Visit note: winter-sports and hobby mail-order house, buying department

They want a ready-to-run radio-controlled truck that runs on four tracks, at 1:10 scale, for teenagers and adults who drive in snow. Wheeled trucks sink or stall there, and come back as returns. They will order 5,000 a year and sell spares alongside.

What they asked for:
- Not above 500 long, 400 wide and 200 mm high, at any steering angle. It ships assembled.
- 3 kg at most with battery, without shell.
- Their own shells go on top: about 150 g, undrilled, of differing heights. The support height must adjust.
- Mean ground pressure in snow below 3 kPa, shell on.
- 25 mm clear under the truck as it stands, and 25 mm of upward travel at each corner.
- At least 15 km/h on level packed snow, and a steady climb up a 25° sledging slope.
- A turning circle within 2 m, so that it can turn on a cleared path.
- A 7.4 V supply and 330 W at peak. It must take their two-cell hard-case packs, up to 140 x 47 x 25 mm; the one supplied is 139 x 46 x 18, 3,500 mAh.
- A 50 N upward knock on any one track must do no damage.
- Snow, meltwater and grit, down to -10 °C.
- Radio approved for the European 2.4 GHz band.
- Customers must be able to take a track off with hand tools, without opening the drive.

Their shelf price leaves us a works cost of about 140 euros, battery included. They compare three offers line by line, so cost counts as much as speed.

Our side: we are a model-vehicle maker with machining, plastics, presswork, printing and assembly under one roof, and regular suppliers for castings, forgings, gears, springs, rubber, sheet work, coatings and electronics.

**Design reasoning**

**How much track, and how far apart**

I start with the snow. At 2.6 kg plus the shell the truck weighs 2.75 x 9.81 = 27 N. One pair of road wheels 25 mm apart under each 50 mm belt would press with 27 / (4 x 25 x 50 mm²) = 5.4 kPa, which is too much. So each unit gets two rocking bogies. Three of their four wheel pairs stand level over 54 mm, which gives 2.5 kPa. The rearmost pair sits 4 mm higher and helps once the belt sinks. A fifth pair, raised in front, makes a ramp and tensions the belt.

The length limit would allow a wheelbase of about 355 mm. With 24° of lock that turns in 2.05 m, so it loses. I take 285 mm: the radius is 285 / tan 24° = 640 mm at the middle of the rear axle, and the outer front track sweeps a circle of about 1.7 m. The belts run 134 mm either side of the middle. Straight ahead the truck is 412 x 318 mm, and at full lock about 430 x 360.

**One motor or four**

A motor in each track unit would save the shafts. But each needs about 0.36 N m at its sprocket, so it needs its own reduction and controller, and its leads must cross the steering and suspension in wet grit. One motor in the tub, with shafts to both axles, costs less and keeps every wire out of the tracks.

Solid axles would be cheaper still. In the tightest turn, though, the outer rear track runs (640 + 134) / (640 - 134) = 1.5 times as far as the inner, so each axle gets an open differential. The price is that one spinning belt takes the drive from its partner. The cases are sealed and can take a stiffer grease to curb that; the slope test must settle which.

The motor is a 36 x 50 mm brushless unit of 3,300 rpm per volt. At 45 A it draws 7.4 x 45 = 333 W and gives 45 x 9.55 / 3,300 = 0.13 N m. The reduction is 64/17 x 38/13 = 11.0. A sprocket of 24 teeth at 5.5 mm pitch moves the belt 132 mm a turn, so 24,400 rpm gives 17.6 km/h unloaded. The peak pull is 0.13 x 11.0 / 4 / 0.021 = 17 N a belt. The continuous pull, at 0.25 N m on the centre shaft, is 8.7 N. The 25° slope asks 27 x sin 25° / 4 = 2.9 N a belt, plus the belt's own drag.

The spur gear is acetal on a hardened steel pinion. Its teeth carry 0.49 N m / 19.2 mm = 26 N. The bevel pinions are hardened steel, metal injection moulded. The crowns are die-cast zinc and close the moulded differential cases. The motor sits on a die-cast aluminium mount, slotted to set the mesh. The gear cover also ties that mount to the rear gearbox, so that a twisting tub does not open the mesh.

**A belt that keeps its corners**

The belt is natural rubber, 2.5 mm thick, on a nylon ply along its pitch line. Without the ply the rubber would stretch and lose pitch with the sprocket. The better tool cures a belt as a round ring. Ours cures it in the outline in which it runs, so it has corners that must be rolled out on every lap. I therefore specify 40 Shore A, 45 at most, and estimate the drag at 4 to 5 N a belt. That leaves the slope at about 7.9 N against 8.7 N, which is thin, and gear losses and soft snow have still to come off it. The belt wraps the sprocket over 72°, under five teeth, so a serrated idler slide holds the tension.

The unit's frame hangs between two pressed aluminium plates, on flanged bearings round the sprocket's hub, and pitches 15° each way to a stop. The 40 road wheels run in pairs on ground stainless axles, in oiled bronze bushes. Forty ball bearings would run more freely, but the cost aim rules them out.

**Corners that take a knock**

The track's middle lies 34 mm outside the kingpin, and the two hub bearings are 10.6 mm apart. So 50 N at the track puts 50 x 30.3 / 10.6 = 143 N on the outer bearing and 93 N on the inner; each bears 430 N. At the belt's outer edge, 25 mm further out, the outer one takes 50 x 55.3 / 10.6 = 261 N.

A single shock in the axle's plane would cut through the drive shaft, and a single one beside it would twist the tower. I hang two at each corner, 19 mm ahead of and behind the tower. The arm is 69 mm long and the shocks act 42 mm from its pivot, so the knock puts 50 x 69 / 42 / 2 = 41 N on each. Their 19 mm of bump stroke gives 28.9 mm at the hub, and the tub then still clears a flat floor by 2 mm. Each spring gives 0.45 N/mm.

At full lock and full bump the front drive shafts bend to about 31° at the hub, where their ball joints allow 33°.

A standard servo steers through two bellcranks. It gives 0.9 N m at peak, or 0.95 at the crank; I estimate that steering takes 0.16. A sprung cam in the right crank gives way from about 0.34 N m, so that a kerb does not strip the servo. The cranks' nylon tubes have 0.75 mm of end play on their steel posts, because nylon swells in the wet.

**What is moulded, and what is not**

A chassis milled from aluminium would need no moulds, but at 5,000 a year its machine time returns on every truck. The tub, gearboxes, towers, hubs and track frames are glass-filled nylon. Arms, bumpers and skid plates are plain nylon, which yields more in a crash. To save moulds both ends use the same gearbox halves, tower and bumper, and one lower arm fits all four corners. The mouldings get draft, and the gearboxes, gear cover and track frames also get 1.1 mm inside radii. The tub's floor is 3 mm thick. A 2 mm pressed aluminium deck ties the front gearbox, crank posts and motor mount together above it.

Shock caps, rods and stub axles are turned, turnbuckles and standoffs cold headed, and springs coiled. I buy the motor, 60 A controller, servo, receiver and transmitter, pack and charger, sealed bearings and fasteners complete; the radio approval then comes with the receiver and its transmitter.

**Wires, assembly and service**

The pack lies in a bay on the left under a strap held by two clips, with a second pair of clip holes for 25 mm packs. Its leads cross the deck to the controller on the right. Three phase leads run to the motor, and the receiver sits on the servo.

Cranks and servo go into the tub first, then the rear gearbox, mount and motor. The mesh is set with a feeler strip; then come the centre shaft, front gearbox and gear cover. Towers, corners and bumpers follow, then deck and electrics. A track unit comes off its 12 mm hex after three cover screws and one nut.

**Check against the note**

- Size: met, within 500 x 400 x 200 mm. About 430 x 360 at full lock, 165 mm over the posts and 168 at full droop.
- Mass: met on an estimate of 2.6 kg against 3 kg.
- Shell height: missed. The posts go up by one 5 mm step, but each step down means cutting 5 mm off their feet, and each cut takes a step of height away for good. Before release the towers' post sockets must be opened at the bottom, to let the whole post slide down to its next hole. It has still to be worked out whether the one cross screw then holds a post when the truck lands on its shell, with no floor under the post's foot. A post set one step up already hangs on that screw alone. The model still has these sockets closed at the bottom. The shells must be drilled for the four posts, and the clips to hold them on are not in the model yet.
- Ground pressure: met, 2.5 kPa over the belt's full width against 3 kPa.
- Clearance and travel: met, about 30 and 28.9 mm against 25 mm each.
- Speed: to be tested; 17.6 km/h is the unloaded figure.
- 25° slope: to be tested, for grip and for belt drag. If the drag leaves too little pull, the belt needs the round tool.
- Turning circle: 1.7 m by geometry; slip to be tested.
- Supply, power and pack: supply and power met, 7.4 V and 333 W. The pack supplied fits, but the bay is just 140 x 47 mm between its ribs, so the largest pack has no play. Before release the ribs must move apart by the moulding's tolerance. The pack has no protection of its own; the controller cuts off at low voltage. Overcharging can set it on fire, so the truck comes with a charger that balances the two cells and stops at 4.2 V in each.
- 50 N knock: met at the hub bearings, 261 N against 430 N. The rest of its path is to be tested, above all the tower, whose two screws, 13 mm apart, take about 300 N each when one corner lands alone.
- Wet and -10 °C: to be tested, above all the nylon in the cold and snow packing into the sprockets.
- Radio: to be confirmed from the supplier's papers. The transmitter is the three-channel one that belongs to the receiver.
- Track removal: met, with a 2 mm hex key and a 7 mm socket; the drive stays closed.
- Works cost: not costed; parts, moulds and assembly must be priced against the 140 euros before we offer. The shared mouldings, single motor and bronze bushes serve it.

design.py (build123d, millimetres) builds the pieces and their assembly, and ends with product, the parts list, where each made piece names the folder of its shop programs. Its other words: bodies: what moves as one, the first standing still; joins: how the copies of a body hold; joints: a tree, each at 0 in the pose drawn; stops: copies that meet at the end of a range; loops: pins that close a linkage; couples: gears, screws, belts and cables; rolls: how it runs on the floor; springs: their two ends; cables: drawn only; order: each copy with the way it comes from, and how far; show: about six seconds of the product at work; along: threaded on before the wire is fixed; yearly: how many are made in a year; spec: the ratings, loads, sizes and flows of such a product; drives: what moves each axis. Part 1 of 3:

FILE: design.py
"""1:10 radio-controlled snow truck: shaft drive, two differentials, eight shocks, four rubber track units."""
from functools import cache
from math import acos, atan2, copysign, cos, degrees, dist, hypot, pi, radians, sin, sqrt, tan

from build123d import *


# Chassis. X is forward. Both ends are one module, turned half round at the rear; its x runs outward from the axle.
WHEELBASE = 285
AXLE_X = WHEELBASE / 2
DRAFT, PIN_DRAFT = 0.7, 0.55  # upright walls and cored holes lean
ROOT_R, SHUT_OFF = 1.1, 3.5  # inside corners of loaded mouldings, and the lean of an edge at which a mould's halves shut
PILOT = 2.3  # for 2.9 thread-forming screws
CLEAR = 3.2
TUB_Z, FLOOR_Z, RIM_Z, RIM_WALL = 31, 34, 40, 2.5
TUB_SIDE = [(-110, 38), (-84, 68), (92, 68), (113, 38)]
TONGUE_Y, LUG_IN, LUG_OUT, LUG_BACK = 26.5, 21, 27, 26.5
DRIVE_Z = 55
DECK_Z, SHEET = 68, 2
AERIAL_X, AERIAL_PITCH, AERIAL_BUSH = 8, 12, 3.5

# Suspension, as (y, z) of the left side
HUB_Z, KINGPIN_Y, TRACK_Y = 52, 100, 134
ARM_IN, ARM_OUT = (22, 39), (91, 34)
LINK_IN, LINK_OUT = (30, 80), (91, 76)
ARM_LENGTH, ARM_THICK, ARM_SHOCK, ARM_BOSS, ARM_CLEAR = dist(ARM_IN, ARM_OUT), 7, 47, 6, 3.1
ARM_SLOPE = atan2(ARM_OUT[1] - ARM_IN[1], ARM_OUT[0] - ARM_IN[0])
SHOCK_X, SHOCK_TOP = 19, (33, 128)
SHOCK_FOOT = (ARM_IN[0] + ARM_SHOCK * cos(ARM_SLOPE), ARM_IN[1] + ARM_SHOCK * sin(ARM_SLOPE))
SHOCK_LENGTH = dist(SHOCK_TOP, SHOCK_FOOT)
PIN_D, PIN_RUN, PIN_TIGHT, INNER_PIN, OUTER_PIN = 3, 3.2, 2.97, 52, 28
HINGE_BORE, HINGE_DEPTH = 3.05, INNER_PIN + 0.2
BALL_D, BALL_LENGTH, BALL_NECK = 6.8, 7, 4.2
EYE_D, EYE_THICK, ROD_END = 10, 3, 22
LINK_PAD, LINK_WEB = 3, 2.1
LINK_X = LINK_PAD + BALL_LENGTH / 2
TOWER_THICK, EAR_HALF = 4, 9
TOWER_SCREW, TOWER_SEAT = (6.5, 81.5), TOWER_THICK / 2 - 0.5
POST_X, POST_Y, POST_Z, POST_D, POST_PIN = -4, 43, 118, 6.5, 7.5
POST_WELL = (4, 1)  # in the socket's floor, for the gate's vestige on the post's foot
BUMPER_X, BUMPER_TUBE, LAMP, BUMPER_SCREW_Z = 42, 5.5, (22, 98), 77
SKID_SCREW = (19.5, 45.5)
SKID_LINE = [(LUG_OUT + 0.1, TUB_Z), (LUG_OUT + 0.1, 51), (BUMPER_X - 6, 72), (BUMPER_X - 6, 81)]

# Shock, measured down from its upper eye and filled with silicone oil
CAP_D, CAP_TOP, CAP_END, CAP_THREAD = 17, 6.5, 16, 14
BODY_TOP, BODY_D, BODY_BORE, BODY_FLOOR, BODY_END = 11, 13, 10, 49, 57
ROD_SEAL, SEAL_D, SEAL_TOP = (3, 2), 6.55, BODY_END - 4.6  # two soft silicone O-rings, squeezed 11%: they drag 0.7 N together
SEAL_LEAD, SEAL_ANGLE = 0.8, 20  # lead-in with rounded edges: its mouth is wider than the rings, and it ends short of the lower ring's crown
SEAL_MOUTH = SEAL_D + 2 * SEAL_LEAD * tan(radians(SEAL_ANGLE))
GUIDE_D, GUIDE_THICK, GUIDE_THREAD, GUIDE_TOP, GUIDE_PILOT = 12.6, 1.5, 10, 51.6, BODY_END - 1.2
ROD_D, ROD_TOP, ROD_LENGTH, ROD_THREAD = 3, 42, 43, 7
PISTON_THICK, CLIP_THICK, CLIP_GROOVE = 2.5, 0.6, 2.3
SHOCK_BUMP, SHOCK_DROOP, SEAT_HEIGHT = 19, 2, 15
SPRING_D, SPRING_WIRE, SPRING_COILS, SPRING_FREE = 16.8, 1.2, 12, 76  # a pair carries the corner's 4.4 N at the track as it stands, 16 N at full bump
SPRING_FITTED = SHOCK_LENGTH - SEAT_HEIGHT - CAP_END
SHOCK_EYE, STANDOFF_HEX, STANDOFF_SPIGOT = 5, 7, 4.5
STANDOFF_SHOULDER = SHOCK_X - SHOCK_EYE / 2 - 0.15 - EAR_HALF
STANDOFF_LENGTH = STANDOFF_SHOULDER + SHOCK_EYE + 0.3

# Drive: 64/17 x 38/13 = 11.0 to 1, for 18 km/h and 17 N on each belt
SPUR_MODULE, SPUR_TEETH, PINION_TEETH = 0.6, 64, 17
BEVEL_MODULE, CROWN_TEETH, BEVEL_TEETH, BEVEL_FACE = 0.9, 38, 13, 5
DIFF_MODULE, SIDE_TEETH, PLANET_TEETH, DIFF_FACE = 0.8, 14, 10, 2.4
SHAFT_D, SHAFT_FLAT = 4.99, 2
SMALL_BEARING, DIFF_BEARING, HUB_BEARING, TRACK_BEARING = (5, 10, 4), (10, 15, 4), (5, 13, 4), (17, 23, 4)
END_FLOAT = 0.2  # of a shaft between two bearings in moulded seats
DRUM_R, DRUM_HALF, DRUM_WALL, COLUMN = 20.8, 13.5, 2, (22.2, 10.5)
DIFF_SEAT, CASE_R, CASE_ROOM, CASE_HALF, CASE_SCREW_R, CROWN_BACK = 11.2, 11.5, 7.5, 5.7, 9.4, 9
DIFF_SEAL, DIFF_GLAND, DIFF_SHIM, GASKET = (5, 1), (6.7, 1.3), (5, 10, 0.2), 0.5  # the O-rings are squeezed 15%
NOSE_SEATS, NOSE_END = (18.9, 28.7), 32.7
CUP_D, CUP_LENGTH, CUP_HUB, CUP_SOCKET, CUP_SLOT, CUP_SCREW, CUP_BALL = 10, 16, 7.5, 6.2, 2.2, 3.9, 12.5
OUTPUT_Y = DIFF_SEAT + DIFF_BEARING[2] + 0.2
INPUT_X = NOSE_END + 0.1
BONE_BALL, BONE_D, BONE_NECK, DRIVE_PIN = 6, 4, 3, (2, 10)  # the joints bend to 33 degrees; full lock at full bump asks 31
BONE_LENGTH = dist((OUTPUT_Y + CUP_BALL, DRIVE_Z), (KINGPIN_Y, HUB_Z))
CENTRE_D, CENTRE_LENGTH = 8, 2 * (AXLE_X - INPUT_X - CUP_BALL)
SPUR_START, SPUR_WIDTH, SPUR_WEB = 8.5, 6, 3
SPUR_PILOT, FLANGE_D, FLANGE_BACK, FLANGE_FACE, SPUR_SCREW_R = 11, 22, 8, 10.5, 8.25
MOTOR_X, MOTOR_Y = -85, -SPUR_MODULE * (SPUR_TEETH + PINION_TEETH) / 2
MOTOR_D, MOTOR_LENGTH, MOTOR_SHAFT, MOTOR_HOLES = 36, 50, 3.175, 25  # 540-size motor face: two M3 holes, boss of 13
PINION_X, PINION_WIDTH, PINION_LENGTH, PINION_HUB, PINION_SCREW = -101.5, 7, 12, 8.4, 9.5
MOUNT_THICK, COVER_DEPTH, COVER_HOOD, MOTOR_EXIT, MESH_PLAY = 4, 16.5, 3.8, 20, 0.3
MOUNT_FEET, MOUNT_FOOT_X, MOUNT_LUGS, MOUNT_LUG_X = (-22, 12), -3.7, (0, 14), 4.5
COVER_SIDE, COVER_SCREWS = -39, [(-35, 48.3), (-17, 73.3), (17, 73.3)]
BRACE_Z, BRACE_THICK, BRACE_LIP = COLUMN[0] - AXLE_X - MOTOR_X + MOUNT_THICK, 2.6, 4.5  # the cover ties the mount to the rear gearbox

# Hub, measured outward from the kingpin
HUB_SEATS, HUB_END, HUB_D, HUB_NOSE = (1.7, 12.3), 16.3, 19.4, 17.2  # 50 N on a track puts 93 N on the inner bearing and 143 N on the outer; each bears 430
AXLE_MOUTH, AXLE_SOCKET, AXLE_STEP, AXLE_END = -3.2, 4.5, 21, 32.5
AXLE_COLLAR, AXLE_CUP = 11.2, DIFF_BEARING[0] - 0.01
HEX_AF, HEX_START, HEX_FACE, HEX_END, HEX_PIN = 12, 16.5, 16.9, 21.5, 18.3  # 12 mm wheel hex
NUT_SEAT = 26
KING_HALF, CARRIER_HALF, KING_SHOULDER, KING_SCREW = 13.5, 8, 4, 10
PIVOT_A = ARM_OUT[0] - KINGPIN_Y
STOP_R, STOP_D, PITCH_RANGE = 17, 6, 15  # pitch stop ahead of the axle

STEER_ARM, STEER_THICK = 33, 6
CRANK_X, CRANK_Y, CRANK_ARM, CRANK_DRAG, CRANK_Z = 89, 24, 22, 13.5, 41
CRANK_POST, CRANK_TUBE, CAM_Z, SAVER_Z, SAVER_NUT_Z, SAVER_ARM = 5, 8, 42, 50.5, 64.7, 19  # servo saver
CRANK_POSE, CRANK_LOCK = 23, 38
LOCK_LUG, LOCK_HIGH = (7, 4), 2.7  # a lug under the drag link meets a rib of the tub at each lock
HORN_LEAN = 360 / 25  # one tooth of the spline back when running straight, so that both locks take the same throw
SERVO_AT, HORN_ARM, HORN_FACE, HORN_BOSS = (35, -34.7, FLOOR_Z + 10), 18, 17, 2.5
SERVO_LENGTH, SERVO_WIDTH, SERVO_UP, SERVO_DOWN, SERVO_HOLES, SERVO_AXIS = 40.4, 20, 10, 26.7, (49.5, 10), 10.1  # standard servo
SERVO_MID = SERVO_LENGTH / 2 - SERVO_AXIS
SHORT_BUCKLE, LONG_BUCKLE = (34, 8), (52, 14)

# Electrics
PACK, PACK_Y, PACK_POST_X, PACK_POST_D, STRAP_THICK = (139, 46, 18), 38, 77, 6, 2.5
BAY, CLIP_HOLE = (140, 47, 25), 1.2  # the standard two-cell pack; a lower clip hole suits flat ones
CLIP_Z, CLIP_HIGH = (FLOOR_Z + high + STRAP_THICK + 0.5 for high in (PACK[2], BAY[2]))
ESC_AT, ESC_SIZE = (-9, -37, FLOOR_Z), (34, 34, 23)
RECEIVER_AT, RECEIVER_SIZE = (52, -25, FLOOR_Z + SERVO_WIDTH), (32, 22, 12)
SWITCH_AT, LEAD_D, PHASE_PLUG = (-62, -58, FLOOR_Z), 3.2, 18

# Track unit: x forward and y up from the sprocket, z across the belt
BELT_HALF, BELT_THICK, BELT_TEETH, TOOTH_HEIGHT, BAR_HEIGHT = 25, 2.5, 54, 2.2, 2.6
BELT_PITCH, PLY_HALF, PLY_THICK = 5.5, 23, 0.3  # a nylon ply on the pitch line: with it, 25 N stretch the belt by 1%
SPROCKET_TEETH, SPROCKET_HALF = 24, 7  # behind the hub cover
SPROCKET_R = SPROCKET_TEETH * BELT_PITCH / (2 * pi) - BELT_THICK / 2
WHEEL_R, WHEEL_IN, WHEEL_RIM, WHEEL_SEAT = 9.4, 11.8, (14, 19), 19.5
WHEEL_COLLAR, WHEEL_OUT = (2.6, 3.7), WHEEL_SEAT + 0.8  # round the screw's head
WHEEL_BUSH, BUSH_BOSS = (4, 8, 4), 11.4  # oiled bronze, at 1 of its 1.8 MPa m/s
WHEEL_AXLE_D, WHEEL_AXLE_HALF = WHEEL_BUSH[0] - 0.04, 17.5
BOGIE_HALF, BOGIE_DROP, BOGIE_ROCK, BOGIE_STUB, BARREL_R = 12.7, 10.5, 4, 6, 4
CHEEK_IN, CHEEK_OUT, CHEEK_BOSS = 8, 11.5, 13
WHEEL_LEVEL = BAR_HEIGHT + BELT_THICK + WHEEL_R - HUB_Z
BOGIE_TILT = 9
BOGIES = [((20.3, WHEEL_LEVEL + BOGIE_DROP), 0),
          ((-31.5, WHEEL_LEVEL + BOGIE_DROP * cos(radians(BOGIE_TILT)) + BOGIE_HALF * sin(radians(BOGIE_TILT))), -BOGIE_TILT)]
IDLER = (52.5, -13)  # here it stretches the belt by 2 mm, to 17 N; 9 N stay with both bogies on their stops
TENSION_X, TENSION_STEP, TENSION_TRAVEL = 38, 0.6, (-1.8, 3)  # the belt tensioner, 7 N a step
FRAME_HALF, FRAME_WEB = 11, 3  # between the plates
PLATE, WING_PILOT, WING_BOSS, PIVOT_BOSS = 2.5, 2.1, 6.2, 10.4
WING_SCREWS = [(s * x, y) for s in (1, -1) for x, y in ((25, -9), (27.5, -16.5))]
COVER_LUG_R, COVER_LUGS, COVER_BASE = 15.5, (0, 180, 270), 3
PLATE_HOLES, PLATE_HOLE = [(s * 11.5, -8.5) for s in (1, -1)], 1.5
BEARING_FLANGE = 0.8

CUT = Mode.SUBTRACT
UP, FORWARD, LEFT = Vector(0, 0, 1), Vector(1, 0, 0), Vector(0, 1, 0)
ON_FLOOR = (Align.CENTER, Align.CENTER, Align.MIN)


# ---------------------------------------------------------------- features
def facing(origin, z, x=None):
    return Plane(origin, x_dir=x, z_dir=z).location


def polar(r, angle, centre=(0, 0)):
    return centre[0] + r * cos(radians(angle)), centre[1] + r * sin(radians(angle))


def both_sides(half, about="y"):
    """An outline from one half of it, mirrored about the y (or x) axis; a third number is a corner's radius."""
    sx, sy = (-1, 1) if about == "y" else (1, -1)
    return [*half, *[(sx * p[0], sy * p[1], *p[2:]) for p in half[::-1] if (sx * p[0], sy * p[1]) != tuple(p[:2])]]


def outline(points, r=0, plane=Plane.XY):
    with BuildSketch(plane) as sketch:
        Polygon(*[p[:2] for p in points], align=None)
        for p in points:
            if radius := p[2] if len(p) > 2 else r:
                fillet(sketch.vertices().sort_by_distance((*p[:2], 0))[0], radius)
    return sketch.sketch


def corners(x0, x1, y0, y1):
    return [(x0, y0), (x1, y0), (x1, y1), (x0, y1)]


def drafted(sketch, z0, z1, mode=Mode.ADD, angle=DRAFT):
    """Extrudes a sketch from z0 to z1; its walls lean in toward z1, or out with a negative angle."""
    for face in sketch.faces():
        prism = Solid.extrude(face.moved(Location((0, 0, z0))), (0, 0, z1 - z0))
        walls = [f for f in prism.faces() if abs(f.normal_at().Z) < 0.5]
        add(prism.draft(walls, Plane((0, 0, z0), z_dir=(0, 0, z1 - z0)), angle), mode=mode)


def drafted_both(sketch, half, mode=Mode.ADD, angle=DRAFT, z=0):
    for way in (1, -1):
        drafted(sketch, z, z + way * half, mode, angle)


def spin(profile, mode=Mode.ADD, at=Location()):
    """Revolves (radius, height) points about the z axis of at."""
    plane = Plane(at)
    revolve(outline(profile, plane=Plane(plane.origin, plane.x_dir, -plane.y_dir)), Axis(plane.origin, plane.z_dir), mode=mode)


def boss(centre, d, z0, z1, mode=Mode.ADD, angle=DRAFT):
    """A round boss, or a cored hole, d across at z0 and narrowing toward z1."""
    spin([(0, z0), (d / 2, z0), (d / 2 - abs(z1 - z0) * tan(radians(angle)), z1), (0, z1)], mode, Pos(*centre))


def rod(start, end, d, mode=Mode.ADD):
    way = Vector(end) - Vector(start)
    add(Solid.make_cylinder(d / 2, way.length, Plane(start, z_dir=way)), mode=mode)


def hole(centre, d, z0, z1):
    rod((*centre, z0), (*centre, z1), d, CUT)


def cored(centre, d, z0, z1):
    """A deep hole of the mean diameter d, whose core pin draws out at z0."""
    boss(centre, d + abs(z1 - z0) * tan(radians(PIN_DRAFT)), z0, z1, CUT, PIN_DRAFT)


def block(x0, x1, y0, y1, z0, z1, mode=Mode.ADD):
    add(Solid.make_box(abs(x1 - x0), abs(y1 - y0), abs(z1 - z0), Plane((min(x0, x1), min(y0, y1), min(z0, z1)))), mode=mode)


def hexagon(across, turn=0):
    return outline([polar(across / sqrt(3), turn + 60 * k) for k in range(6)])


def tube(points, d, bend, close=False):
    with BuildLine() as line:
        FilletPolyline(*points, radius=bend, close=close)
    path = line.wire()
    return Solid.sweep(Face(Wire.make_circle(d / 2, Plane(path @ 0, z_dir=path % 0))), path)


def tooth_gap(module, teeth, pressure, addendum, dedendum, backlash):
    """The space between two involute teeth, about the x axis."""
    pitch = module * teeth / 2
    base, root, tip = pitch * cos(radians(pressure)), pitch - dedendum * module, pitch + (addendum + 0.15) * module
    involute = lambda r: tan(a := acos(min(base / r, 1))) - a
    half = lambda r: degrees((pi * module / 4 + backlash / 2) / pitch + involute(r) - involute(pitch))
    low = max(base, root + 0.1 * module)
    flank = [polar(r, half(r)) for r in (low, (low + tip) / 2, tip)]
    other = [(x, -y) for x, y in flank]
    floor, out = polar(root, half(root) - 2 / teeth), (tip + module, flank[2][1])
    with BuildSketch() as gap:
        with BuildLine():
            ThreePointArc(*flank)
            Polyline(flank[2], out, (out[0], -out[1]), other[2])
            ThreePointArc(*other)
            Polyline(other[0], (floor[0], -floor[1]), floor, flank[0])
        make_face()
    return gap.sketch


def cut_spur_teeth(teeth, z0, z1):
    gap = Solid.extrude(tooth_gap(SPUR_MODULE, teeth, 20, 1, 1.25, 0.08).face().moved(Location((0, 0, z0))), (0, 0, z1 - z0))
    with PolarLocations(0, teeth):
        add(gap, mode=CUT)


def bevel_rim(module, teeth, mate, face):
    """Corners of a bevel gear's toothed rim, the cone's apex at the origin: inner root, inner tip, outer tip, outer root."""
    angle, cone = atan2(teeth, mate), module * hypot(teeth, mate) / 2
    point = lambda f, h: (f * (cone * sin(angle) + h * module * cos(angle)), f * (cone * cos(angle) - h * module * sin(angle)))
    inner = 1 - face / cone
    return [point(inner, -1.2), point(inner, 0.85), point(1, 0.85), point(1, -1.2)]


def cut_bevel_teeth(module, teeth, mate, face, turn=0):
    """Straight bevel teeth of 25 degrees, drawn on the back cone and run toward the apex."""
    angle, cone = atan2(teeth, mate), module * hypot(teeth, mate) / 2
    back = Plane((0, 0, cone / cos(angle)), (cos(angle), 0, -sin(angle)), (sin(angle), 0, cos(angle)))
    gap = tooth_gap(module, teeth / cos(angle), 25, 0.85, 1.1, 0.14).face().outer_wire().moved(back.location)
    ends = [gap.scale(f, about=(0, 0, 0)) for f in (0.9 - face / cone, 1.18)]
    cutter = Solid.make_loft(ends, ruled=True)
    with PolarLocations(0, teeth, turn):
        add(cutter, mode=CUT)


# ---------------------------------------------------------------- chassis
def end_points(points):
    """Module points (x, y), on both sides of both ends."""
    return [(e * (AXLE_X + x), s * y) for x, y in points for e in (1, -1) for s in (1, -1)]


GEARBOX_SCREWS = end_points([COLUMN, (-COLUMN[0], COLUMN[1])])
METAL_SCREWS = [(CRANK_X, s * CRANK_Y) for s in (1, -1)] + [(MOTOR_X + MOUNT_FOOT_X, y) for y in MOUNT_FEET]
SERVO_SCREWS = [(SERVO_AT[0] + SERVO_MID + s * SERVO_HOLES[0] / 2, SERVO_AT[2] + SERVO_HOLES[1] / 2) for s in (1, -1)]


def make_tub(drilled=True):
    nose, waist = AXLE_X + LUG_OUT, AXLE_X - LUG_OUT
    side = [(*TUB_SIDE[0], 0), (*TUB_SIDE[1], 6), (*TUB_SIDE[2], 6), (*TUB_SIDE[3], 0)]
    plan = outline(both_sides([(-nose, TONGUE_Y), (-waist, TONGUE_Y), *side, (waist, TONGUE_Y), (nose, TONGUE_Y)], "x"))
    inside = [(TUB_SIDE[3][0] - 2.1, TUB_SIDE[3][1] - 1.4), (TUB_SIDE[2][0] - 1.3, TUB_SIDE[2][1] - RIM_WALL, 3.5),
              (TUB_SIDE[1][0] + 1.1, TUB_SIDE[1][1] - RIM_WALL, 3.5), (TUB_SIDE[0][0] + 1.9, TUB_SIDE[0][1] - 1.6)]
    with BuildPart() as tub:
        drafted(plan, FLOOR_Z, TUB_Z, angle=3)
        for s in (1, -1):
            drafted(outline([(p[0], s * p[1], *p[2:]) for p in side + inside]), FLOOR_Z, RIM_Z, angle=1.5)
        for y in (-6, 6):  # stiffening ribs beside the centre shaft
            drafted(outline(corners(-72, 80, y - 1, y + 1), 0.6), FLOOR_Z, FLOOR_Z + 7)
        for s in (1, -1):  # battery bay
            y, x, fin = PACK_Y + s * (BAY[1] / 2 + 0.9), s * PACK_POST_X, PACK_POST_X - BAY[0] / 2
            drafted(outline(corners(-60, 60, y - 0.9, y + 0.9), 0.6), FLOOR_Z, FLOOR_Z + 3)
            drafted(outline(corners(x - fin, x + fin, PACK_Y - 1, PACK_Y + 1), 0.6), FLOOR_Z, FLOOR_Z + 9)
            boss((x, PACK_Y), PACK_POST_D, FLOOR_Z, CLIP_HIGH + 3)
            boss((x, PACK_Y), 3.2, TUB_Z, CLIP_Z - 4, CUT)
            for z in (CLIP_Z, CLIP_HIGH):
                rod((x - 4, PACK_Y, z), (x + 4, PACK_Y, z), CLIP_HOLE, CUT)
        fillet(tub.edges().group_by(Axis.Z)[-1], 2)
        for k in range(6):
            x = 23 * (k - 2.5)
            drafted(outline(corners(x - 3, x + 3, PACK_Y - 19, PACK_Y + 19), 1), FLOOR_Z, TUB_Z, CUT, -3)
        drafted(outline(corners(50, 75, -60, -53.5), 1), FLOOR_Z, TUB_Z, CUT, -3)
        boss((-78, -60), 3, TUB_Z, FLOOR_Z, CUT, 3)
        x, y = polar(CRANK_DRAG, CRANK_LOCK, (CRANK_X, LOCK_LUG[1] / 2 - 0.03))
        for s in (1, -1):  # steering stops
            drafted(outline(corners(x - 4.5, x + 4.5, s * y, s * (y + 2.2)), 0.6), FLOOR_Z, FLOOR_Z + LOCK_HIGH)
        for x, z in SERVO_SCREWS:
            drafted(outline(corners(x - 3.3, x + 3.3, SERVO_AT[1] - 0.07, SERVO_AT[1] + 7.5), 1), FLOOR_Z, z + 4)
            boss((x, SERVO_AT[1] + 3.7), 3.6, TUB_Z, z - 3.5, CUT)
            rod((x, SERVO_AT[1] - 1, z), (x, SERVO_AT[1] + 8, z), PILOT, CUT)
        for e in (1, -1):  # hinge lugs of the lower arms
            for s in (1, -1):
                for way, end, top in ((1, LUG_OUT, SKID_SCREW[1] + 4), (-1, LUG_BACK, ARM_IN[1] + 4.5)):
                    drafted(outline(corners(e * (AXLE_X + way * LUG_IN), e * (AXLE_X + way * end), s * 15, s * TONGUE_Y)), FLOOR_Z, top)
                boss((e * (AXLE_X + (LUG_IN + LUG_OUT) / 2), s * 17.8), 2.6, TUB_Z, ARM_IN[1] + 3, CUT)
                pin_seat = facing((e * nose, s * ARM_IN[0], ARM_IN[1]), FORWARD * -e)
                if drilled:
                    spin([(0, 0), (HINGE_BORE / 2, 0), (HINGE_BORE / 2, HINGE_DEPTH), (0, HINGE_DEPTH + 0.9)], CUT, pin_seat)
                else:
                    spin(corners(0, HINGE_BORE / 2 - 0.2, 0, LUG_OUT - LUG_IN + 1), CUT, pin_seat)
                rod((e * (AXLE_X + LUG_IN - 1), s * SKID_SCREW[0], SKID_SCREW[1]), (e * (nose + 1), s * SKID_SCREW[0], SKID_SCREW[1]), PILOT, CUT)
        for centre in GEARBOX_SCREWS + METAL_SCREWS:
            spin([(0, TUB_Z), (3.4, TUB_Z), (1.7, TUB_Z + 1.75), (1.7, FLOOR_Z), (0, FLOOR_Z)], CUT, Pos(*centre))
    return tub.part


DECK_OUTLINE = [(MOTOR_X + 0.5, -5, 2), (-34, -5, 6), (-22, -11.5, 6), (74, -11.5, 4), (CRANK_X - 1, -30.5, 4.5), (AXLE_X - 17.8, -13.8, 3),
                (AXLE_X - 17.8, 13.8, 3), (CRANK_X - 1, 30.5, 4.5), (74, 11.5, 4), (-8, 11.5, 6), (-22, 19, 6), (MOTOR_X + 0.5, 19, 2)]
DECK_WINDOWS = [[(*p, 2) for p in corners(*c)] for c in ((54, 76, -3.5, 3.5), (19, 43, -3.5, 3.5), (-22, -3, -3.5, 3.5), (-72, -30, 3.5, 10.5))] + [
    [(86, s * 3, 1.5), (109, s * 16.2, 1.2), (92, s * 20.5, 1.5)] for s in (1, -1)] + [[(92, 0, 1.2), (114, -11.5, 1.2), (114, 11.5, 1.2)]]
DECK_HOLES = [(x, s * y) for x, y in ((AXLE_X - COLUMN[0], COLUMN[1]), (CRANK_X, CRANK_Y), (AERIAL_X, AERIAL_PITCH / 2)) for s in (1, -1)] + [
    (MOTOR_X + MOUNT_LUG_X, y) for y in MOUNT_LUGS]


def make_upper_deck():
    with BuildPart() as deck:
        extrude(outline(DECK_OUTLINE), SHEET)
        for window in DECK_WINDOWS:
            extrude(outline(window), SHEET, mode=CUT)
        with Locations(*DECK_HOLES):
            Hole(CLEAR / 2)
        hole((AERIAL_X, 0), AERIAL_BUSH, 0, SHEET)
    return deck.part


def make_aerial_holder():
    with BuildPart() as holder:
        drafted(outline(corners(-3.5, 3.5, -9.5, 9.5), 3.4), 0, 2)
        for s in (1, -1):
            boss((0, s * AERIAL_PITCH / 2), 6.2, 2, 7.5)
            cored((0, s * AERIAL_PITCH / 2), PILOT, 7.5, 0)
        boss((0, 0), 6.4, 2, 11)
        boss((0, 0), AERIAL_BUSH - 0.1, 0, -SHEET)  # keeps the aerial off the deck's edge
        cored((0, 0), 1.6, 11, -SHEET)
    return holder.part


def make_battery_strap():
    tip, end = PACK_POST_X + 8, PACK_POST_X - 34  # the ridge leaves room for the clips to draw out
    with BuildPart() as strap:
        drafted(outline(both_sides([(-tip, 7, 5), (-45, 16, 20), (45, 16, 20), (tip, 7, 5)], "x")), 0, STRAP_THICK)
        with BuildSketch() as ridge:
            for grow, mode in ((0, Mode.ADD), (-1.6, CUT)):
                add(outline(both_sides([(-end - grow, 8 + grow), (-30, 13 + grow), (30, 13 + grow), (end + grow, 8 + grow)], "x"), 3 + grow), mode=mode)
        drafted(ridge.sketch, STRAP_THICK, STRAP_THICK + 1.5)
        for s in (1, -1):
            hole((s * PACK_POST_X, 0), PACK_POST_D, 0, STRAP_THICK)
    return strap.part


def make_shock_tower():
    """x across the truck, y up, z along it."""
    half = TOWER_THICK / 2
    foot, well = DRIVE_Z + DRUM_R + 0.2, POST_WELL[0] / 2
    with BuildSketch() as web:
        add(outline(both_sides([(34, foot, 3), (34, 84, 3), (28, 91, 4), (37, 114, 3), (POST_Y + 3, 116, 1), (POST_Y + 3, 132, 1), (24, 132, 3), (18, 123, 4)])))
        for s in (1, -1):
            add(outline(corners(s * 2.2, s * 11, 88, 117), 1.5), mode=CUT)
            add(outline([(s * 15, 104.5), (s * 27, 104.5), (s * 31, 116), (s * 15, 116)], 1.5), mode=CUT)
    with BuildPart() as tower:
        drafted_both(web.sketch, half)
        for s in (1, -1):
            ears = [(s * (SHOCK_TOP[0] - dx), SHOCK_TOP[1] + dy) for dx, dy in ((0, 0), (6, 1.5), (0.5, -6))]
            for way in (1, -1):
                for ear in ears:
                    boss(ear, 7.4, 0, way * EAR_HALF)
                boss((s * LINK_IN[0], LINK_IN[1]), 7, 0, way * LINK_PAD)
            boss((s * LAMP[0], LAMP[1]), 7.5, 0, -7)
            drafted(outline(corners(s * (POST_Y - 7.5), s * (POST_Y + 5.6), POST_Z - 3, POST_Z + 15)), 0, 1.5)
            with BuildPart() as socket:
                drafted(outline(corners(s * (POST_Y - 7.5), s * (POST_Y + 5.6), POST_Z - 3, POST_Z + 15)), 0, POST_X - 5.5)
                fillet(socket.edges().group_by(Axis.Z)[0].filter_by(Axis.Y), 5)
            spin([(0, -POST_WELL[1]), (well - 0.2, -POST_WELL[1]), (well, -0.2), (POST_D / 2 + 0.08, -0.2), (POST_D / 2 + 0.23, 15), (0, 15)], CUT, facing((s * POST_Y, POST_Z, POST_X), LEFT))
            hole((s * POST_Y, POST_Z + POST_PIN), CLEAR, -10, half)
            for centre in [*ears, (s * LINK_IN[0], LINK_IN[1]), (s * LAMP[0], LAMP[1])]:
                for way in (1, -1):
                    cored(centre, PILOT, way * EAR_HALF, 0)
            hole((s * TOWER_SCREW[0], TOWER_SCREW[1]), CLEAR, -half, half)
            hole((s * TOWER_SCREW[0], TOWER_SCREW[1]), 6, TOWER_SEAT, half)
    return tower.part


def make_body_post():
    with BuildPart() as post:
        spin([(0, 0), (POST_D / 2 - 0.4, 0), (POST_D / 2, 0.4), (POST_D / 2, 33.8), (7.5, 34.8), (7.5, 36), (2.4, 36.5), (2.4, 47, 2), (0, 47)])
        for k in range(-1, 6):
            rod((-4, 0, POST_PIN + 5 * k), (4, 0, POST_PIN + 5 * k), PILOT, CUT)
        rod((-4, 0, 40), (4, 0, 40), 1.6, CUT)
    return post.part


BUMPER_BEND, BUMPER_TIP, BUMPER_SWEEP = 44, 76, 9


def make_bumper():
    """x across the truck, y up, z outward."""
    top, low = LAMP[1] + 4, 84
    back = lambda x, y: (x, y, -max(abs(x) - BUMPER_BEND, 0) * BUMPER_SWEEP / (BUMPER_TIP - BUMPER_BEND))
    loop = [back(*p) for p in both_sides([(BUMPER_BEND, top), (BUMPER_TIP, top), (BUMPER_TIP - 12, low), (BUMPER_BEND, low)])]
    reach = TOWER_THICK / 2 - BUMPER_X
    with BuildPart() as bumper:
        add(tube(loop, BUMPER_TUBE, 5, close=True))
        add(tube([(-40, top, 0), (-33, 117, 0), (33, 117, 0), (40, top, 0)], BUMPER_TUBE - 0.5, 7))
        drafted_both(outline(corners(-LAMP[0], LAMP[0], low, 94)), 1.2)
        for s in (1, -1):
            lamp, foot = (s * LAMP[0], LAMP[1]), (s * LAMP[0], BUMPER_SCREW_Z)
            rod((s * 39, top, 0), (s * 35, low, 0), BUMPER_TUBE - 1)
            rod((*foot, 0), (*lamp, 0), BUMPER_TUBE - 0.8)
            for way in (1, -1):
                boss(foot, 7.5, 0, way * 3)
            spin([(0, 7), (6.4, 7), (6.5, 0), (6.45, -3.5), (5.2, -5), (4.7, reach), (0, reach)], at=Pos(*lamp))
            spin([(0, 7), (4.8, 7), (4.7, 1), (3.5, -2), (3, reach + 2.5), (CLEAR / 2, reach + 2.5), (CLEAR / 2, reach), (0, reach)], CUT, Pos(*lamp))
            hole(foot, CLEAR, -3, 3)
    return bumper.part


def make_skid_plate():
    """x across the truck, y up, z outward."""
    section = [(-x, z) for x, z in SKID_LINE] + [(-x - 2.9, z) for x, z in SKID_LINE[::-1]]
    with BuildPart() as skid:
        extrude(outline(section, plane=Plane((0, 0, 0), (0, 0, -1), (1, 0, 0))), TONGUE_Y, both=True)
        for x in (-13, 0, 13):
            extrude(outline(corners(x - 3.5, x + 3.5, 54, 69), 2), BUMPER_X, mode=CUT)
        for s in (1, -1):
            boss((s * LAMP[0], BUMPER_SCREW_Z), 6.5, SKID_LINE[-1][0], SKID_LINE[-1][0] - 4)
            hole((s * LAMP[0], BUMPER_SCREW_Z), PILOT, 0, BUMPER_X)
            hole((s * SKID_SCREW[0], SKID_SCREW[1]), CLEAR, 0, BUMPER_X)
    return skid.part


# ---------------------------------------------------------------- gearboxes
def gearbox_half(column, bore):
    """A half housing above its joint face, the axle along y and the pinion toward -x."""
    along_y, along_nose = Location(Plane((0, 0, 0), (0, 0, -1), (0, 1, 0))), Location(Plane((0, 0, 0), (0, 0, -1), (-1, 0, 0)))
    seat_end, lip = DIFF_SEAT + DIFF_BEARING[2], DIFF_SEAT + DIFF_BEARING[2] + 1.6
    columns = [(a * COLUMN[0], b * COLUMN[1]) for a in (1, -1) for b in (1, -1)]
    with BuildPart() as room:
        rod((0, -20, 0), (0, 20, 0), 2 * (DRUM_R - DRUM_WALL))
        drafted(outline(corners(-30, 30, -DIFF_SEAT - 0.1, DIFF_SEAT + 0.1)), -1, 30, Mode.INTERSECT)
        fillet(room.edges().filter_by(GeomType.ELLIPSE), ROOT_R)
    with BuildPart() as half:
        rod((0, -20, 0), (0, 20, 0), 2 * DRUM_R)
        drafted(outline(corners(-30, 30, -DRUM_HALF, DRUM_HALF)), 0, 30, Mode.INTERSECT)
        spin([(0, -lip), (9.5, -lip), (10, -12), (10, 12), (9.5, lip), (0, lip)], at=along_y)
        spin([(0, 15), (9, 15), (9, 21), (7.5, 23), (7.5, NOSE_END - 2.5), (6.3, NOSE_END), (0, NOSE_END)], at=along_nose)
        block(-50, 50, -50, 50, -50, 0, CUT)
        drafted(outline(corners(-COLUMN[0] - 3.7, COLUMN[0] + 3.7, -COLUMN[1] - 3.7, COLUMN[1] + 3.7), 3.7), 0, 2.5)
        for centre in columns:
            boss(centre, 7, 0, column)
            cored(centre, bore, column, 0)
        add(room.part, mode=CUT)
        r = DIFF_BEARING[1] / 2
        spin([(0, -lip), (r - 0.8, -lip), (r - 0.8, -seat_end), (r, -seat_end), (r, seat_end), (r - 0.8, seat_end), (r - 0.8, lip), (0, lip)], CUT, along_y)
        r, rib = SMALL_BEARING[1] / 2, (NOSE_SEATS[0] + SMALL_BEARING[2], NOSE_SEATS[1])
        spin([(0, 12), (7.2, 12), (7.2, 18.2), (r, NOSE_SEATS[0]), (r, rib[0]), (r - 0.7, rib[0]), (r - 0.7, rib[1]), (r, rib[1]), (r, NOSE_END), (0, NOSE_END)], CUT, along_nose)
    return half.part


def make_gearbox_base():
    return gearbox_half(DRIVE_Z - FLOOR_Z, PILOT + 0.2)


def make_gearbox_cap():
    face, top, root = -TOWER_THICK / 2, TOWER_SCREW[1] - DRIVE_Z, DRUM_R - DRUM_WALL + 0.3
    half = gearbox_half(DECK_Z - DRIVE_Z, CLEAR + 0.1)
    with BuildPart() as cap:
        add(half)
        drafted(outline(corners(face - 2.5, face + 0.1, -TOWER_SCREW[0], TOWER_SCREW[0])), root, top + 3)
        for s in (1, -1):
            y = s * TOWER_SCREW[0]
            drafted(outline(corners(face - 6, face + 0.1, y - 3.3, y + 3.3), 0.8), root, top + 3.5)
            rod((face - 7, y, top), (face + 1, y, top), PILOT, CUT)
    return cap.part


CASE_SCREWS = [polar(CASE_SCREW_R, 45 + 90 * k) for k in range(4)]
PLANET_BACK, SIDE_BACK = 6.7, CASE_HALF - 0.1
CROSS_PIN, CROSS_PLAY = (2, 18), 0.05
HUB_TIP, SIDE_BORE = DIFF_SEAT + DIFF_BEARING[2], 5.1
CASE_MOUTH, CASE_SHOULDER = CASE_HALF - GASKET, DIFF_SEAT - END_FLOAT  # the crown's thrust keeps the float on the case's side


def diff_hub(way, start, shoulder, stock=0):
    """The journal of a differential in its bearing."""
    r = DIFF_BEARING[0] / 2
    journal = [(r + stock, shoulder), (r + stock - 0.1, HUB_TIP)] if stock else [(r, shoulder), (r, HUB_TIP - 0.3), (r - 0.3, HUB_TIP)]
    spin([(x, way * z) for x, z in ((0, start), (r + 0.9, start), (r + 0.8, shoulder), *journal, (0, HUB_TIP))])


def diff_gland(way):
    """Room for a side gear's thrust shim, and for the O-ring behind it."""
    shim, gland, floor = DIFF_SHIM[1] / 2 + 0.1, DIFF_GLAND[0] / 2, CASE_HALF + DIFF_SHIM[2]
    spin([(x, way * z) for x, z in ((0, CASE_HALF), (shim + 0.05, CASE_HALF), (shim, floor), (gland + 0.02, floor), (gland - 0.02, floor + DIFF_GLAND[1]), (0, floor + DIFF_GLAND[1]))], CUT)


def make_diff_case(stock=0):
    """Holds two side gears and two planets on a cross pin, in grease; the crown gear is its lid"""
    with BuildSketch() as room:
        Circle(CASE_ROOM)
        Rectangle(2 * PLANET_BACK + 0.1, 20, mode=Mode.INTERSECT)
    with BuildPart() as case:
        boss((0, 0), 2 * CASE_R, CASE_MOUTH, -CASE_HALF - 2.8)
        drafted(room.sketch, -CASE_HALF, CASE_MOUTH, CUT, -DRAFT)
        diff_hub(-1, CASE_HALF + 2, CASE_SHOULDER, stock)
        cored((0, 0), SIDE_BORE + 0.1, -HUB_TIP, -CASE_HALF)
        diff_gland(-1)
        r, half = (size / 2 + CROSS_PLAY for size in CROSS_PIN)
        drafted(outline(corners(-half, half, -r, r)), -r, CASE_MOUTH, CUT, -DRAFT)
        for centre in CASE_SCREWS:
            cored(centre, 1.6, CASE_MOUTH, CASE_HALF - 7)
    return case.part


GASKET_BORE, GASKET_SLOT, GASKET_HOLE = 13, (CROSS_PIN[1] + 0.4, CROSS_PIN[0] + 0.4), 2.1


def make_diff_gasket():
    with BuildPart() as gasket:
        with BuildSketch():
            Circle(CASE_R)
            Circle(GASKET_BORE / 2, mode=CUT)
            Rectangle(*GASKET_SLOT, mode=CUT)
            with Locations(*CASE_SCREWS):
                Circle(GASKET_HOLE / 2, mode=CUT)
        extrude(amount=GASKET)
    return gasket.part


def make_crown_gear(stock=0):
    inner_root, inner_tip, outer_tip, _ = bevel_rim(BEVEL_MODULE, CROWN_TEETH, BEVEL_TEETH, BEVEL_FACE)
    with BuildPart() as crown:
        spin([(0, CASE_HALF), (CASE_R + 0.15, CASE_HALF), (inner_root[0] - 0.2, inner_root[1]), inner_tip, (outer_tip[0] - 0.3, outer_tip[1] - 0.08),
              (outer_tip[0], CROWN_BACK - 1.5), (outer_tip[0] - 1.2, CROWN_BACK), (0, CROWN_BACK)])
        cut_bevel_teeth(BEVEL_MODULE, CROWN_TEETH, BEVEL_TEETH, BEVEL_FACE)
        diff_hub(1, CROWN_BACK - 1, DIFF_SEAT, stock)
        diff_gland(1)
        r, half = (size / 2 for size in CROSS_PIN)
        for s in (1, -1):  # tabs that keep the cross pin down in its slots
            drafted(outline(corners(s * (PLANET_BACK + 0.3), s * half, -r, r), 0.3), CASE_HALF, r + CROSS_PLAY, angle=1.2)
        for z in (CASE_HALF, HUB_TIP):
            boss((0, 0), SIDE_BORE - stock, z, CROWN_BACK - 1.5, CUT, 1.5) if stock else hole((0, 0), SIDE_BORE, z, CROWN_BACK)
        for centre in CASE_SCREWS:
            hole(centre, 2.2, CASE_HALF, CROWN_BACK)
    return crown.part


def bevel_with_shaft(module, teeth, mate, face, back, hub_r, cup_start, turn, stock):
    rim, end, r = bevel_rim(module, teeth, mate, face), cup_start + CUP_HUB - 0.3, SHAFT_D / 2 + stock
    with BuildPart() as gear:
        spin([(0, rim[0][1]), *rim, (hub_r, back - 0.4), (hub_r, back), (r, back), (r, end - 0.4), (r - 0.4, end), (0, end)])
        cut_bevel_teeth(module, teeth, mate, face, turn)
        boss((0, 0), 2.4, rim[0][1], back + 1, CUT, 2)
        block(SHAFT_FLAT, 5, -5, 5, cup_start + 1.5, end, CUT)
    return gear.part


def make_bevel_pinion(stock=0):
    return bevel_with_shaft(BEVEL_MODULE, BEVEL_TEETH, CROWN_TEETH, BEVEL_FACE, NOSE_SEATS[0], 3.3, INPUT_X, 180 / BEVEL_TEETH, stock)


def make_side_gear(stock=0):
    return bevel_with_shaft(DIFF_MODULE, SIDE_TEETH, PLANET_TEETH, DIFF_FACE, SIDE_BACK, 4.4, OUTPUT_Y, 0, stock)


def make_planet_gear():
    rim = bevel_rim(DIFF_MODULE, PLANET_TEETH, SIDE_TEETH, DIFF_FACE)
    with BuildPart() as planet:
        spin([(0, rim[0][1]), *rim, (2.6, PLANET_BACK), (0, PLANET_BACK)])
        cut_bevel_teeth(DIFF_MODULE, PLANET_TEETH, SIDE_TEETH, DIFF_FACE, 180 / PLANET_TEETH)
        hole((0, 0), DRIVE_PIN[0] + 0.12, 0, PLANET_BACK)
    return planet.part


CUP_PROFILE = [(CUP_D / 2 - 0.3, CUP_LENGTH), (CUP_D / 2, CUP_LENGTH - 0.3), (CUP_D / 2, 0.8), (3.3, 0.4), (3.3, 0)]
CUP_MOUTH = 1.2


def cup(profile, slot_floor):
    """A bore with a set screw for a pinion's shaft, and a slotted socket for a ball and its pin."""
    bore, socket = SMALL_BEARING[0] / 2, CUP_SOCKET / 2
    with BuildPart() as body:
        spin([*profile, (bore, 0), (bore, CUP_HUB), (socket, CUP_HUB), (socket, CUP_LENGTH - CUP_MOUTH), (socket + CUP_MOUTH, CUP_LENGTH)])
        block(-CUP_SLOT / 2, CUP_SLOT / 2, -CUP_D, CUP_D, slot_floor, CUP_LENGTH, CUT)
        rod((0, 0, CUP_SCREW), (CUP_D, 0, CUP_SCREW), 3, CUT)
    return body.part


def make_drive_cup():
    return cup(CUP_PROFILE, CUP_HUB + 1)


PILOT_R, SPUR_SLOT = (SPUR_PILOT - 0.02) / 2, FLANGE_FACE + 0.3
SPUR_HUB_PROFILE = [(PILOT_R - 0.3, CUP_LENGTH), (PILOT_R, CUP_LENGTH - 0.3), (PILOT_R, FLANGE_FACE), (FLANGE_D / 2, FLANGE_FACE), (FLANGE_D / 2, FLANGE_BACK), (CUP_D / 2, FLANGE_BACK), *CUP_PROFILE[2:]]
SPUR_SCREWS = [polar(SPUR_SCREW_R, 120 * k) for k in range(3)]


def make_spur_hub():
    """The rear gearbox's input cup: its pilot centres the spur, and three screws clamp that to its flange"""
    plain = cup(SPUR_HUB_PROFILE, SPUR_SLOT)
    with BuildPart() as hub:
        add(plain)
        for centre in SPUR_SCREWS:
            hole(centre, 2.5, FLANGE_BACK, FLANGE_FACE)
    return hub.part


BALL_TIP, BALL_BLEND, NECK_END, TAPER_END = 2.6, 35, 6, 9


def ball_profile(neck):
    """From the tip of a ball to its neck, as (radius, distance back from the ball's centre)."""
    r, (x, z) = BONE_BALL / 2, polar(BONE_BALL / 2, BALL_BLEND)
    return [(sqrt(r ** 2 - BALL_TIP ** 2), -BALL_TIP), (x, z), (neck / 2, z + (x - neck / 2) / tan(radians(BALL_BLEND)))]


def ball_ended_shaft(length, d, neck):
    """A shaft between two balls, length apart, each with a cross hole for its drive pin."""
    half, r = length / 2, BONE_BALL / 2
    with BuildPart() as shaft:
        with Locations((0, 0, half), (0, 0, -half)):
            Sphere(r)
        shank = [(0, 0), *ball_profile(neck)[1:], (neck / 2, NECK_END), (d / 2, TAPER_END)]
        spin(both_sides([(x, half - z) for x, z in shank], "x"))
        block(-d, d, -d, d, -half - BALL_TIP, half + BALL_TIP, Mode.INTERSECT)
        for z in (half, -half):
            rod((0, -d, z), (0, d, z), DRIVE_PIN[0] - 0.02, CUT)
    return shaft.part


CENTRE_NECK = 4.5


def make_dogbone():
    return ball_ended_shaft(BONE_LENGTH, BONE_D, BONE_NECK)


def make_centre_shaft():
    return ball_ended_shaft(CENTRE_LENGTH, CENTRE_D, CENTRE_NECK)


def make_spur_gear(stock=0):
    tip, end, front, bore = SPUR_MODULE * (SPUR_TEETH + 2) / 2, SPUR_START + SPUR_WIDTH, FLANGE_FACE + SPUR_WEB, SPUR_PILOT / 2 - stock
    with BuildPart() as spur:
        spin([(bore, FLANGE_FACE), (15.5, FLANGE_FACE), (15.7, SPUR_START), (tip, SPUR_START), (tip, end), (15.7, end), (15.5, front), (bore, front)])
        cut_spur_teeth(SPUR_TEETH, SPUR_START, end)
        for centre in SPUR_SCREWS:
            hole(centre, 2.7, FLANGE_FACE, front)
    return spur.part


PINION_TIP = SPUR_MODULE * (PINION_TEETH + 2) / 2


def make_motor_pinion():
    with BuildPart() as pinion:
        spin([(MOTOR_SHAFT / 2 + 0.01, 0), (PINION_TIP, 0), (PINION_TIP, PINION_WIDTH), (PINION_HUB / 2, PINION_WIDTH), (PINION_HUB / 2, PINION_LENGTH), (MOTOR_SHAFT / 2 + 0.01, PINION_LENGTH)])
        cut_spur_teeth(PINION_TEETH, 0, PINION_WIDTH)
        rod((0, 0, PINION_SCREW), (-10, 0, PINION_SCREW), 3, CUT)
    return pinion.part


def gear_hood(inset, right, bottom):
    """The outline round spur and pinion."""
    top = DRIVE_Z + 23 - inset
    return outline([(right + inset, bottom), (23 - inset, bottom), (23 - inset, top, 22.5 - inset), (right + inset, top, 17 - inset)])


MOTOR_SCREWS = [polar(s * MOTOR_HOLES / 2, 90 - MOTOR_EXIT, (MOTOR_Y, DRIVE_Z)) for s in (1, -1)]  # a straight driver reaches both from behind


def make_motor_mount(tapped=True):
    """x across the truck, y up, z forward from the motor's face."""
    with BuildPart() as mount:
        drafted(gear_hood(0, -43, FLOOR_Z), 0, -MOUNT_THICK, angle=1.2)
        boss(COVER_SCREWS[-1], 8, 0, -MOUNT_THICK, angle=1.2)
        for x in MOUNT_FEET:
            drafted(outline(corners(x - 3.3, x + 3.3, FLOOR_Z + 0.1, FLOOR_Z + 9), 1), -MOUNT_THICK, 2 * MOUNT_FOOT_X, angle=1.2)
        for x in MOUNT_LUGS:
            drafted(outline(corners(x - 3.3, x + 3.3, DECK_Z - 6, DECK_Z + 0.08), 1), 0, MOUNT_LUG_X + 3.5, angle=1)
        boss((0, DRIVE_Z), 12.4, -MOUNT_THICK, 0, CUT, 2)
        with BuildSketch() as slots:
            with Locations(*MOTOR_SCREWS):  # these set the mesh
                SlotCenterToCenter(2 * MESH_PLAY, 3.1)
            with Locations(polar(15, 180 - MOTOR_EXIT, (MOTOR_Y, DRIVE_Z))):  # the motor goes in sideways with its pinion on
                SlotCenterToCenter(30, 14, rotation=-MOTOR_EXIT)
        drafted(slots.sketch, 0, -MOUNT_THICK, CUT, -2)
        if tapped:
            for x in MOUNT_FEET:
                spin([(0, -1), (1.5, -1), (1.5, 8), (1.25, 8), (1.25, 10), (0, 10.75)], CUT, facing((x, FLOOR_Z, MOUNT_FOOT_X), LEFT))
            for x in MOUNT_LUGS:
                rod((x, DECK_Z - 7, MOUNT_LUG_X), (x, DECK_Z + 1, MOUNT_LUG_X), 3, CUT)
            for centre in COVER_SCREWS:
                hole(centre, 3, -MOUNT_THICK, 0)
    return mount.part


COVER_SILL = Plane((0, FLOOR_Z + 0.1, 0), (1, 0, 0), (0, *polar(1, SHUT_OFF)))  # the open underside, over the tub's floor

def make_gear_cover():
    """x across the truck, y up, z forward from the face that lies on the mount."""
    arch = lambda r, bottom: outline([(-r, bottom), (r, bottom), (r, DRIVE_Z + r, r - 0.1), (-r, DRIVE_Z + r, r - 0.1)])
    lean = (-BRACE_Z - COVER_DEPTH) * tan(radians(DRAFT))
    grip, under, over, lip = COLUMN[1] + 3.42 - lean, DECK_Z - lean, DECK_Z + BRACE_THICK + lean, DECK_Z - BRACE_LIP
    brace = [(grip, under), (grip, lip), (grip + 2.5, lip), (grip + 2.5, over, 2.8)]
    with BuildPart() as room:
        drafted(gear_hood(2, COVER_SIDE, FLOOR_Z - 5), 0, 2 - COVER_DEPTH)
        fillet(room.edges().group_by(Axis.Z)[0], ROOT_R)
    with BuildPart() as cover:
        drafted(gear_hood(0.1, COVER_SIDE, FLOOR_Z - 4), 0, -COVER_DEPTH)
        add(room.part, mode=CUT)
        drafted(arch(10.6, FLOOR_Z - 2), -COVER_DEPTH, -COVER_DEPTH - COVER_HOOD)  # guards the spur's hub
        drafted(outline(both_sides(brace)), -COVER_DEPTH, BRACE_Z - 4)  # its lips straddle the gearbox's two front columns
        back = cover.faces().filter_by(Plane.XY).filter_by_position(Axis.Z, -COVER_DEPTH - 0.1, 0.1 - COVER_DEPTH)[0]
        fillet([edge for wire in back.inner_wires() for edge in wire.edges()], ROOT_R)
        drafted(arch(8.8, FLOOR_Z - 1), 2 - COVER_DEPTH, -COVER_DEPTH - COVER_HOOD, CUT, -DRAFT)
        split(bisect_by=COVER_SILL)
        for s in (1, -1):
            rod((s * COLUMN[1], under, BRACE_Z), (s * COLUMN[1], over, BRACE_Z), CLEAR, CUT)
        for centre in COVER_SCREWS[:-1]:
            boss(centre, 7.4, 1 - COVER_DEPTH, 0)
        boss(COVER_SCREWS[-1], 7.2, 0, -COVER_DEPTH)
        for centre in COVER_SCREWS:
            cored(centre, CLEAR + 0.2, 0, -COVER_DEPTH)
    return cover.part


# ---------------------------------------------------------------- suspension
def make_lower_arm():
    """x along the hinge pins, y outward from the inner one."""
    r, wide, pocket = ARM_THICK / 2, SHOCK_X + 6.5, SHOCK_EYE / 2 + 0.2
    inner, fork = LUG_IN - 0.25, CARRIER_HALF + 0.25
    with BuildSketch() as plan:
        add(outline(both_sides([(13, 5, 1), (13, 0), (inner, 0), (inner, 7, 5), (wide, 37, 5), (wide, 55, 3), (fork + 6, ARM_LENGTH - 5, 2),
                                (fork + 6, ARM_LENGTH), (fork, ARM_LENGTH), (fork, ARM_LENGTH - 6.5, 1)])))
        add(outline(corners(-12.5, 12.5, 40, 59.5), 1.5), mode=CUT)
        add(outline([(-14, 8), (14, 8), (0, 33.5)], 1.2), mode=CUT)
        for s in (1, -1):
            add(outline([(s * 17.6, 7), (s * 22.6, 37), (s * 1.3, 37)], 1.2), mode=CUT)
            add(outline([(s * 15, 54.3), (s * 22.5, 54.3), (s * 15, 60.4)], 1), mode=CUT)
            with Locations((s * 16.9, 5.4), (s * (fork + 3), ARM_LENGTH - 5.6)):
                Circle(1.3, mode=CUT)
            add(outline(corners(s * (SHOCK_X - pocket), s * (SHOCK_X + pocket), ARM_SHOCK - 7, ARM_SHOCK + 5), 0.5), mode=CUT)
    with BuildPart() as arm:
        drafted_both(plan.sketch, r - 0.25)
        for s in (1, -1):
            for y, x0, x1 in ((0, 13, inner), (ARM_LENGTH, fork, fork + 6)):
                rod((s * x0, y, 0), (s * x1, y, 0), ARM_THICK)
                rod((0, y, 0), (s * wide, y, 0), PIN_RUN, CUT)
            rod((s * SHOCK_X, ARM_SHOCK, 0), (s * wide, ARM_SHOCK, 0), ARM_CLEAR, CUT)
            rod((s * ARM_BOSS, ARM_SHOCK, 0), (s * 14, ARM_SHOCK, 0), 6)  # takes the thread of the shock's screw
            rod((s * ARM_BOSS, ARM_SHOCK, 0), (s * SHOCK_X, ARM_SHOCK, 0), PILOT, CUT)
    return arm.part


HUB_SHOULDER = HUB_SEATS[0] + DIFF_BEARING[2]


def hub_barrel(widest, start):
    """The outside of a hub, which narrows both ways from its widest place."""
    r, lean = HUB_D / 2, tan(radians(DRAFT))
    big = r + (HUB_SHOULDER + 1 - widest) * lean
    spin([(0, start), (big - (widest - start) * lean, start), (big, widest), (r, HUB_SHOULDER + 1), (HUB_NOSE / 2, HUB_END), (0, HUB_END)])


def hub_bore(start):
    """The seats of the large bearing round the axle's cup, and of the small one on its journal."""
    inner, outer = DIFF_BEARING[1] / 2, HUB_BEARING[1] / 2
    spin([(0, start), (inner + 0.15 + (HUB_SEATS[0] - start) * tan(radians(1)), start), (inner + 0.15, HUB_SEATS[0] - 0.4), (inner, HUB_SEATS[0]), (inner, HUB_SHOULDER), (inner - 0.7, HUB_SHOULDER),
          (outer - 0.7, HUB_SEATS[1]), (outer, HUB_SEATS[1]), (outer, HUB_END - 0.3), (outer + 0.3, HUB_END), (0, HUB_END)], CUT)


STOP_END, STOP_FIN, STOP_GUSSET = TRACK_Y - KINGPIN_Y - FRAME_HALF, STOP_R + STOP_D / 2 + 0.4, (HUB_END - 12, 8)


def stop_peg(start, rise=0):
    """A fin with the hollow peg that runs in the notch of the track's inner plate; its underside may rise toward the peg."""
    drafted(outline(corners(6, STOP_R, -2.2, 2.2)), start, HUB_END)
    boss((STOP_R, 0), STOP_D + 2 * (HUB_END - start) * tan(radians(DRAFT)), start, STOP_END)
    cored((STOP_R, 0), 2.4, STOP_END, start + 1.2 * rise)
    if rise:
        extrude(outline([(HUB_D / 2 + 0.5, start), (STOP_FIN, start), (STOP_FIN, start + rise)], plane=Plane.XZ), STOP_D, both=True, mode=CUT)


def make_steering_knuckle():
    """z outward along the axle, y along the kingpin."""
    half = STEER_THICK / 2
    with BuildPart() as knuckle:
        hub_barrel(0, -3.6)
        rod((0, -KING_HALF, 0), (0, KING_HALF, 0), 7)
        drafted_both(outline(corners(-STEER_ARM, -6, -2.2, 2.2)), 3)
        rod((-STEER_ARM, -half, 0), (-STEER_ARM, half, 0), 7)
        stop_peg(0)
        hub_bore(-3.6)
        for x, y in ((0, KING_HALF), (-STEER_ARM, half)):
            rod((x, -y, 0), (x, y, 0), PILOT, CUT)
    return knuckle.part


def carrier_window(depth):
    """The way of the dogbone through the hub carrier."""
    return Solid.extrude_taper(outline(corners(-7.5, 8, -4.6, 4.6), 3, Plane.YZ.offset(PIVOT_A + 0.9)).face(), (-depth, 0, 0), -1)


def make_hub_carrier():
    """x outward along the axle, y up, z along the hinge pin."""
    low, high = (PIVOT_A, ARM_OUT[1] - HUB_Z), (PIVOT_A, LINK_OUT[1] - HUB_Z)
    jaw, back, front = KING_HALF + 0.1, PIVOT_A - 3.6, PIVOT_A + 0.4
    lid = jaw + KING_SHOULDER - 0.3
    with BuildPart() as carrier:
        drafted_both(outline(both_sides([(back, lid, 2), (5, lid), (5, jaw), (front, jaw, 1)], "x")), CARRIER_HALF - 0.3)
        plan = outline([(back - 1, CARRIER_HALF + 1), (-3, CARRIER_HALF - 0.5, 3), (4.6, 3, 3), (4.6, -3, 3), (-3, 0.5 - CARRIER_HALF, 3), (back - 1, -CARRIER_HALF - 1)], plane=Plane.XZ)
        extrude(plan, 20, both=True, mode=Mode.INTERSECT)
        drafted_both(outline([(back + 0.3, lid - 1), (front + 3.5, lid - 1), (PIVOT_A + 3, high[1]), (back + 0.6, high[1])]), LINK_WEB)
        for way in (1, -1):
            boss(low, 7.2, 0, way * CARRIER_HALF)
            boss(high, 7.2, 0, way * LINK_PAD)
        add(carrier_window(6), mode=CUT)
        rod((0, -lid, 0), (0, lid, 0), 4.15, CUT)
        hole(low, PIN_TIGHT, -CARRIER_HALF, CARRIER_HALF)
        hole(high, PILOT, -LINK_PAD, LINK_PAD)
    return carrier.part


def make_right_upright():
    """z outward along the rear axle, y up, x forward."""
    low, high = ARM_OUT[1] - HUB_Z, LINK_OUT[1] - HUB_Z
    with BuildPart() as upright:
        hub_barrel(PIVOT_A, PIVOT_A - 3)
        drafted_both(outline(corners(-LINK_WEB, LINK_WEB, low, high)), 3, z=PIVOT_A)
        for s in (1, -1):
            drafted(outline(corners(-1.5, 1.5, s * 8.5, s * 14)), PIVOT_A, PIVOT_A + 11)
            drafted_both(outline([(s * 3.6, -8), (s * 7, -5.5), (s * 7.6, low), (s * 4.2, low)]), 2, z=PIVOT_A)
        stop_peg(*STOP_GUSSET)
        for y, half, d in ((low, CARRIER_HALF, PIN_TIGHT), (high, LINK_PAD, PILOT)):
            rod((-half, y, PIVOT_A), (half, y, PIVOT_A), 7.2)
            rod((-half, y, PIVOT_A), (half, y, PIVOT_A), d, CUT)
        hub_bore(PIVOT_A - 3)
    return upright.part


def make_left_upright():
    right = make_right_upright()
    with BuildPart() as upright:
        add(right)
        mirror(about=Plane.YZ, mode=Mode.REPLACE)
    return upright.part


AXLE_SHOULDER, AXLE_BACK = HUB_SEATS[0] - END_FLOAT, HUB_SHOULDER + 0.2
